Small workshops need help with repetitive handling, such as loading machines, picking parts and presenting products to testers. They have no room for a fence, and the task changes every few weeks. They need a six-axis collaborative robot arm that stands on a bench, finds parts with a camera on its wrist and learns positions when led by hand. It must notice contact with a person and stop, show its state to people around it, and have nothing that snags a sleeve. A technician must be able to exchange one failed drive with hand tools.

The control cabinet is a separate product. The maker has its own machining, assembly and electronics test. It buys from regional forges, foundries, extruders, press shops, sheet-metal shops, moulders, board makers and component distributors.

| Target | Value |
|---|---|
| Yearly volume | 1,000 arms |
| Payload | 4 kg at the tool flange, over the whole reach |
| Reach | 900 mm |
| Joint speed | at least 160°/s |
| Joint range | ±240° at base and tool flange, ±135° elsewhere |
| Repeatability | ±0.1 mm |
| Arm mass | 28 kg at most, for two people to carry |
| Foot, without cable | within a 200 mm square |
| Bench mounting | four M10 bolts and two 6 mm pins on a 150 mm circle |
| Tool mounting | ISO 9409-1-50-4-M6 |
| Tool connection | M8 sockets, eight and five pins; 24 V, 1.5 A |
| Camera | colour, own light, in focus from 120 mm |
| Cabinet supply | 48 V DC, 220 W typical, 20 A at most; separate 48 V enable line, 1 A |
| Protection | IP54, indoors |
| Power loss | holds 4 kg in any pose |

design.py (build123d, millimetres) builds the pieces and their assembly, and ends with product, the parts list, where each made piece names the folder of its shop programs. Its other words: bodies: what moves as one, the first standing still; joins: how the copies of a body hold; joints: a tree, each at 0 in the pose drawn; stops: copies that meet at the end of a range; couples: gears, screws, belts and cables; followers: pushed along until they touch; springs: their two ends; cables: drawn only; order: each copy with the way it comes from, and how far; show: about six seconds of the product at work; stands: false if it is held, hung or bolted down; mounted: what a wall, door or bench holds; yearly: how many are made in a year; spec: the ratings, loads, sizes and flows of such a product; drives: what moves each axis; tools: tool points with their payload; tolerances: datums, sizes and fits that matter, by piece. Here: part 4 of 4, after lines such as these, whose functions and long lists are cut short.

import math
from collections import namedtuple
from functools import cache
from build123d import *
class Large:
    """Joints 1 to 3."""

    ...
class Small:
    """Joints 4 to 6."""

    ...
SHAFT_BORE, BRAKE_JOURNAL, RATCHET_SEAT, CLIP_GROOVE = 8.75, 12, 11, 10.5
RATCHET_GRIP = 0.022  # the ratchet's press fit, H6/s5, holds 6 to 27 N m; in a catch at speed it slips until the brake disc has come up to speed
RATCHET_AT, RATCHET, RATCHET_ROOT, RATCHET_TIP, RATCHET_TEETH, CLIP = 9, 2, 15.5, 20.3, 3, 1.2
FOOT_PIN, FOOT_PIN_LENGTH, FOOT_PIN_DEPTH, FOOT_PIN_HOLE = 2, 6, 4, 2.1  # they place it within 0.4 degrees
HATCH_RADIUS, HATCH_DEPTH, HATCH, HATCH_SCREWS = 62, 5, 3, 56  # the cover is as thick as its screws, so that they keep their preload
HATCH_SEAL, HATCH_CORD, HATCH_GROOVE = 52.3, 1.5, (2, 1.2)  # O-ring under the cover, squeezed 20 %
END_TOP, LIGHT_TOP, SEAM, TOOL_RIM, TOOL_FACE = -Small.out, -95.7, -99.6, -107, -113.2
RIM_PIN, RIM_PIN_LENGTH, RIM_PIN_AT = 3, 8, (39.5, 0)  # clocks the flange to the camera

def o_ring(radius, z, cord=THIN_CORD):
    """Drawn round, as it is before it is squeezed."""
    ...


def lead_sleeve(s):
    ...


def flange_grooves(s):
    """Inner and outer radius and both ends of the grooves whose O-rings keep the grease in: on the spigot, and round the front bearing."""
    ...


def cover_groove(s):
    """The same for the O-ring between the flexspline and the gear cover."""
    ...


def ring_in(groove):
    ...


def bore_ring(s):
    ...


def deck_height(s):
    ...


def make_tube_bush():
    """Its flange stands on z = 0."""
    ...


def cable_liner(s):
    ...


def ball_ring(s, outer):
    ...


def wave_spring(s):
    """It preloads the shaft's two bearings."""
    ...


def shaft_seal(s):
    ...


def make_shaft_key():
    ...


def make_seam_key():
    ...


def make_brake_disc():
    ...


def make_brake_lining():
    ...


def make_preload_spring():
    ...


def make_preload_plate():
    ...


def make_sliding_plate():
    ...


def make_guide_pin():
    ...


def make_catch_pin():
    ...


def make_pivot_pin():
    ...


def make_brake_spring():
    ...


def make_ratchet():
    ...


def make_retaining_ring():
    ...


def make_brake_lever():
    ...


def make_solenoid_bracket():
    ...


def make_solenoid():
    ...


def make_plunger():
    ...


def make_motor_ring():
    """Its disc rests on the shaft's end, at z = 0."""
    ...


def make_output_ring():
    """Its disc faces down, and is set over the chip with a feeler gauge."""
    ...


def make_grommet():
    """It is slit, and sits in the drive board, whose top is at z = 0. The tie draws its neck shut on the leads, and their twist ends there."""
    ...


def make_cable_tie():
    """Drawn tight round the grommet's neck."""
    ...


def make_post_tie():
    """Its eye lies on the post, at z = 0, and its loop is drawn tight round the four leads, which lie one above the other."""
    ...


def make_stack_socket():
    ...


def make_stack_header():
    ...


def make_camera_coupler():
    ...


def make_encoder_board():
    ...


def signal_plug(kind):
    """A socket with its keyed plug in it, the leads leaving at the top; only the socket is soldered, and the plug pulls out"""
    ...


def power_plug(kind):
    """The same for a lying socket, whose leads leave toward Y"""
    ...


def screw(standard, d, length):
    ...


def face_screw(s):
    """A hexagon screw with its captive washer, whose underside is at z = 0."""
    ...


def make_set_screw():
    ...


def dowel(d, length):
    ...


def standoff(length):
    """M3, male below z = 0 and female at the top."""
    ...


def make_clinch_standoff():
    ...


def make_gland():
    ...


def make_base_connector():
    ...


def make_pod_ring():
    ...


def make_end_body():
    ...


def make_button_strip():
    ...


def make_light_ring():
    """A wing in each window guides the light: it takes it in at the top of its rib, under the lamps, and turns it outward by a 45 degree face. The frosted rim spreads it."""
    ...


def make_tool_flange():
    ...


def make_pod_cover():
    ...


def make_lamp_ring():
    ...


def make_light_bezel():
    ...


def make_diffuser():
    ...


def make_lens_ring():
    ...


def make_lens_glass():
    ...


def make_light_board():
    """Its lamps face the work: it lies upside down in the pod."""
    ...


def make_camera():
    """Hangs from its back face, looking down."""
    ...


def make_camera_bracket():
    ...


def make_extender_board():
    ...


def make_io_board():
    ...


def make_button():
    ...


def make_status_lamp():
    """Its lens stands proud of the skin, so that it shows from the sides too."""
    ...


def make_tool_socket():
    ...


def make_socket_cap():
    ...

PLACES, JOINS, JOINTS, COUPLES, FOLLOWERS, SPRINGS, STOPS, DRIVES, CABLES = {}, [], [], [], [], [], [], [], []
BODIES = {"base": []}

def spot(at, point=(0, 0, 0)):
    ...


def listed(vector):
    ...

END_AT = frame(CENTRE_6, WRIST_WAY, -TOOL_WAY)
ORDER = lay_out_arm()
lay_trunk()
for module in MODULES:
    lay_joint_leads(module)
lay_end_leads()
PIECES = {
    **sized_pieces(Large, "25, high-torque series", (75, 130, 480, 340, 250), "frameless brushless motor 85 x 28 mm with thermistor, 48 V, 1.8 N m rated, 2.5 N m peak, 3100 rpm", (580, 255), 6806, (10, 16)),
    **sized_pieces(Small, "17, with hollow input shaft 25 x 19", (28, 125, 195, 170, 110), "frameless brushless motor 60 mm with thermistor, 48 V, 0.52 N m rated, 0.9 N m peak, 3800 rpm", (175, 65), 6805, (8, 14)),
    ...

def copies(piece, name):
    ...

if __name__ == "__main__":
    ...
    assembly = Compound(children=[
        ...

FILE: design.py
        *copies(shaft_seal(Small), "Small shaft seal"),  # Small shaft seal
        *copies(cable_liner(Small), "Small cable liner"),  # Small cable liner
        *copies(wave_spring(Small), "Small wave spring"),  # Small wave spring
        *copies(make_preload_spring(), "Small preload spring"),  # Small preload spring
        *copies(ball_ring(Small, outer=False), "Small bearing inner ring"),  # Small bearing inner ring
        *copies(ball_ring(Small, outer=True), "Small bearing outer ring"),  # Small bearing outer ring
        *copies(screw("ISO4762", Small.gear_screw.d, Small.gear_screws[1]), "Small gear screw"),  # Small gear screw
        *copies(screw("ISO4762", Small.gear_screw.d, Small.out_screws[1]), "Small flange screw"),  # Small flange screw
        *copies(face_screw(Small), "Small face screw"),  # Small face screw
        *copies(bore_ring(Small), "Small bore ring"),  # Small bore ring
        *copies(ring_in(flange_grooves(Small)[0]), "Small spigot O-ring"),  # Small spigot O-ring
        *copies(ring_in(flange_grooves(Small)[1]), "Small bearing O-ring"),  # Small bearing O-ring
        *copies(ring_in(cover_groove(Small)), "Small cover O-ring"),  # Small cover O-ring
        *copies(lead_sleeve(Small), "Small lead sleeve"),  # Small lead sleeve
        *copies(make_shaft_key(), "Shaft key"),  # Shaft key
        *copies(make_seam_key(), "Seam key"),  # Seam key
        *copies(make_brake_lining(), "Brake lining"),  # Brake lining
        *copies(make_brake_disc(), "Brake disc"),  # Brake disc
        *copies(make_preload_plate(), "Preload plate"),  # Preload plate
        *copies(make_sliding_plate(), "Sliding plate"),  # Sliding plate
        *copies(make_guide_pin(), "Guide pin"),  # Guide pin
        *copies(make_catch_pin(), "Catch pin"),  # Catch pin
        *copies(make_brake_spring(), "Brake spring"),  # Brake spring
        *copies(make_ratchet(), "Ratchet"),  # Ratchet

        *copies(make_retaining_ring(), "Retaining ring"),  # Retaining ring
        *copies(make_brake_lever(), "Brake lever"),  # Brake lever
        *copies(make_pivot_pin(), "Pivot pin"),  # Pivot pin
        *copies(make_solenoid_bracket(), "Solenoid bracket"),  # Solenoid bracket
        *copies(make_solenoid(), "Solenoid"),  # Solenoid
        *copies(make_plunger(), "Solenoid plunger"),  # Solenoid plunger
        *copies(make_motor_ring(), "Motor encoder ring"),  # Motor encoder ring
        *copies(make_output_ring(), "Output encoder ring"),  # Output encoder ring
        *copies(make_encoder_board(), "Encoder board"),  # Encoder board
        *copies(make_end_body(), "End body"),  # End body
        *copies(make_button_strip(), "Button strip"),  # Button strip
        *copies(make_light_ring(), "Light ring"),  # Light ring
        *copies(make_tool_flange(), "Tool flange"),  # Tool flange
        *copies(make_io_board(), "IO board"),  # IO board
        *copies(make_camera_bracket(), "Camera bracket"),  # Camera bracket
        *copies(make_camera(), "Camera"),  # Camera
        *copies(make_extender_board(), "Extender board"),  # Extender board
        *copies(make_pod_cover(), "Pod cover"),  # Pod cover
        *copies(make_light_board(), "Light board"),  # Light board
        *copies(make_light_bezel(), "Light bezel"),  # Light bezel
        *copies(make_diffuser(), "Diffuser"),  # Diffuser
        *copies(make_lens_ring(), "Lens ring"),  # Lens ring
        *copies(make_lens_glass(), "Lens glass"),  # Lens glass
        *copies(make_socket_cap(), "Socket cap"),  # Socket cap
        *copies(make_clinch_standoff(), "Clinch standoff"),  # Clinch standoff
        *copies(make_base_connector(), "Base connector"),  # Base connector
        *copies(make_cable_tie(), "Cable tie"),  # Cable tie
        *copies(make_camera_coupler(), "Camera coupler"),  # Camera coupler
        *copies(make_set_screw(), "Set screw"),  # Set screw
        *copies(dowel(RIM_PIN, RIM_PIN_LENGTH), "Rim pin"),  # Rim pin
        *copies(dowel(FOOT_PIN, FOOT_PIN_LENGTH), "Bracket pin"),  # Bracket pin
        *copies(make_lamp_ring(), "Lamp O-ring"),  # Lamp O-ring
        *copies(make_button(), "Push button"),  # Push button
        *copies(make_status_lamp(), "Status lamp"),  # Status lamp
        *copies(make_tool_socket(), "Digital socket"),  # Digital socket
        *copies(make_tool_socket(), "Analogue socket"),  # Analogue socket
        *copies(make_gland(), "Cable gland"),  # Cable gland
        *copies(make_pod_ring(), "Pod O-ring"),  # Pod O-ring
        *copies(o_ring(HATCH_SEAL, HATCH_DEPTH + HATCH_GROOVE[1] / 2, HATCH_CORD), "Base O-ring"),  # Base O-ring
        *copies(make_grommet(), "Grommet"),  # Grommet
        *copies(make_post_tie(), "Post tie"),  # Post tie
        *copies(make_tube_bush(), "Tube bush"),  # Tube bush
        *copies(make_stack_socket(), "Stack socket"),  # Stack socket
        *copies(make_stack_header(), "Stack header"),  # Stack header
        *copies(power_plug("Power plug"), "Power plug"),  # Power plug
        *copies(power_plug("Motor plug"), "Motor plug"),  # Motor plug
        *copies(signal_plug("Brake plug"), "Brake plug"),  # Brake plug
        *copies(signal_plug("Data plug"), "Data plug"),  # Data plug
        *copies(signal_plug("Signal plug"), "Signal plug"),  # Signal plug
        *copies(signal_plug("Analogue plug"), "Analogue plug"),  # Analogue plug
        *copies(signal_plug("Pod plug"), "Pod plug"),  # Pod plug
        *copies(signal_plug("Camera plug"), "Camera plug"),  # Camera plug
        *copies(signal_plug("Tool plug"), "Tool plug"),  # Tool plug
        *copies(standoff(6), "Standoff 6"),  # Standoff 6
        *copies(standoff(8), "Standoff 8"),  # Standoff 8
        *copies(standoff(16), "Standoff 16"),  # Standoff 16
        *copies(standoff(20), "Standoff 20"),  # Standoff 20
        *copies(standoff(22), "Standoff 22"),  # Standoff 22
        *copies(standoff(42), "Standoff 42"),  # Standoff 42
        *copies(standoff(50), "Standoff 50"),  # Standoff 50
        *copies(screw("ISO7380", 3, 5), "Board screw"),  # Board screw
        *copies(screw("ISO7380", 3, 6), "Button screw"),  # Button screw
        *copies(screw("ISO7380", 3, 8), "Base screw"),  # Base screw
        *copies(screw("ISO4762", 3, 6), "Cap screw"),  # Cap screw
        *copies(screw("ISO4762", 2, 4), "Solenoid screw"),  # Solenoid screw
        *copies(screw("ISO4762", 4, 12), "Rim screw"),  # Rim screw
        *copies(screw("ISO4762", 3, 10), "Pod screw"),  # Pod screw
        *copies(screw("ISO4762", 2.5, 10), "Bezel screw"),  # Bezel screw
        *copies(screw("ISO4762", 2.5, 6), "Lamp screw"),  # Lamp screw
    ])

# Electrics
#   48 V, 20 A (220 W typical), from the control box, fused there at 25 A: supply cable, gland, base connector, then the red and black leads from drive board to drive board
#     and on to the IO board; 14 AWG as far as joint 4, 19 AWG beyond. Each wrist board has a 10 A fuse at its inlet, for itself and the thin leads behind it.
#     Joint 2 at peak torque and full speed takes 16 A. The controller plans its moves within 20 A, and 8 A for wrist and tool.
#     The box's power absorber stays on the arm's side of fuse and contactor, and dumps braking energy above 52 V into a 500 W resistor.
#     Each board clamps spikes from 57 V on; its capacitors, converters and transistors are rated 75 to 100 V. At full speed a motor gives only 43 V.
#   48 V enable, 0.5 A (0.95 A while a brake pulls in), from the box by a core of the green cable: the only supply of all gate drivers and brake solenoids. No motor can feed it.
#     The stop button works two channels in the box. They slow the arm; then one opens the 48 V rail, and the other the enable line.
#     Without enable the bridges are dead and the springs set all six brakes, whatever the firmware does. If the mains fail, the box's capacitors carry it through that stop.
#   Each drive board: a three-phase bridge with shunts, each read by two tracks of its own, feeds its motor (yellow, white, brown; 11 A rated and 15 A for seconds in the large, 4 A and 5.5 A in the small),
#     and a low-side switch its brake solenoid (red, black; 0.5 A to pull in, one joint after the other, then chopped). Thermistors in the winding (grey) and at the bridge limit the current.
#     The solenoid's duty follows the board's thermistor, from 30 % at 20 C to 35 % at 75 C and above, so that a hot coil still holds its brake released.
#   5 V, 0.3 A, and 3.3 V from converters on each drive board: controller, bus ports, and by the stacking header the encoder board, which reads both rings to 19 bits, absolute.
#     Its memory keeps the joint's zero and turn number; the brake holds the joint while there is no power.
#   Force and speed are watched twice in each joint. The controller reads the motor's ring and two phase currents; a second processor on the encoder board, the monitor,
#     reads the output's ring and two currents by amplifiers of its own. They compare, and each sends the box its own checked message.
#     Past a limit, on a mismatch or on silence the monitor cuts the joint's enable, which kills its bridge and sets its brake; it reads that cut-off back.
#   Data: the green cable, from the base connector through each drive board to the IO board. Its ground core meets each board through 100 ohm, so it carries no return current.
#     Each length crosses its two pairs, way 1 to way 4 and way 2 to way 3, so that a driver meets a receiver.
#   24 V, 1.5 A, from a converter of its own on the IO board, which limits at 1.9 A and hiccups in a short circuit: both tool sockets, by two ways of each plug (red, black).
#     The four outputs are proof against a short circuit; the free-drive button is an input of that board.
#   The status lamps, ten of each colour in series, run on the 48 V rail there.
#   5 V, 0.8 A, from a second converter there: its controller, and by a grey cable the extender board, with camera (short blue cable), light board (red, black) and the pod's three buttons.
#     The pod's status lamp (black, red, green, blue) runs on the same 5 V; two ways of the grey cable choose its colour, which follows the light ring's.
#     On both boards each socket has another number of ways, so that no two leads can be swapped.
#   Camera signal: the blue cables, from the extender board through all six tubes to the base connector, with a coupler under each cap.
#     An isolator on the extender board parts that cable's ground from the motors' return.
product = {
    "name": "Six-axis collaborative arm with wrist camera",
    "yearly": 1000,
    "pieces": PIECES,
    "bodies": BODIES,
    "joins": JOINS,
    "joints": JOINTS,
    "stops": STOPS,
    "couples": COUPLES,
    "followers": FOLLOWERS,
    "springs": SPRINGS,
    "drives": DRIVES,
    "tools": [{"on": "Tool flange-1", "at": listed(spot(END_AT, (0, 0, TOOL_FACE))), "payload_kg": 4}],
    "cables": CABLES,
    "order": ORDER,
    "show": [
        {"move": {"joint 1": -35, "joint 2": -45, "joint 3": -10, "joint 4": 55, "joint 6": 40}, "seconds": 1.5},
        {"light": True, "seconds": 0.4},
        {"move": {"joint 1": 20, "joint 2": -10, "joint 3": 25, "joint 4": -15, "joint 5": -70, "joint 6": -130}, "seconds": 1.5},
        {"move": {"joint 1": 80, "joint 2": -40, "joint 3": -15, "joint 4": 55, "joint 5": 0, "joint 6": 150}, "seconds": 1.6},
        {"move": {"joint 1": 0, "joint 2": 0, "joint 3": 0, "joint 4": 0, "joint 5": 0, "joint 6": 0}, "seconds": 1.5},
    ],
    "stands": False,
    "mounted": ["Base-1"],
    "tolerances": {
        "Ratchet": {"features": [{"at": [RATCHET_SEAT, 0, RATCHET / 2], "size": "H6"}]},
        **{f"{s.name} motor shaft": {"features": [{"at": [RATCHET_SEAT + RATCHET_GRIP, 0, deck_height(s) + RATCHET_AT + RATCHET / 2], "size": "h5"}]} for s in (Large, Small)},
    },
    "spec": {"grams": 22600, "volts": 48, "watts": 220, "ip": 54, "mates": [["Tool flange-1", "PCD 50"], ["Base-1", "PCD 150"]]},
}
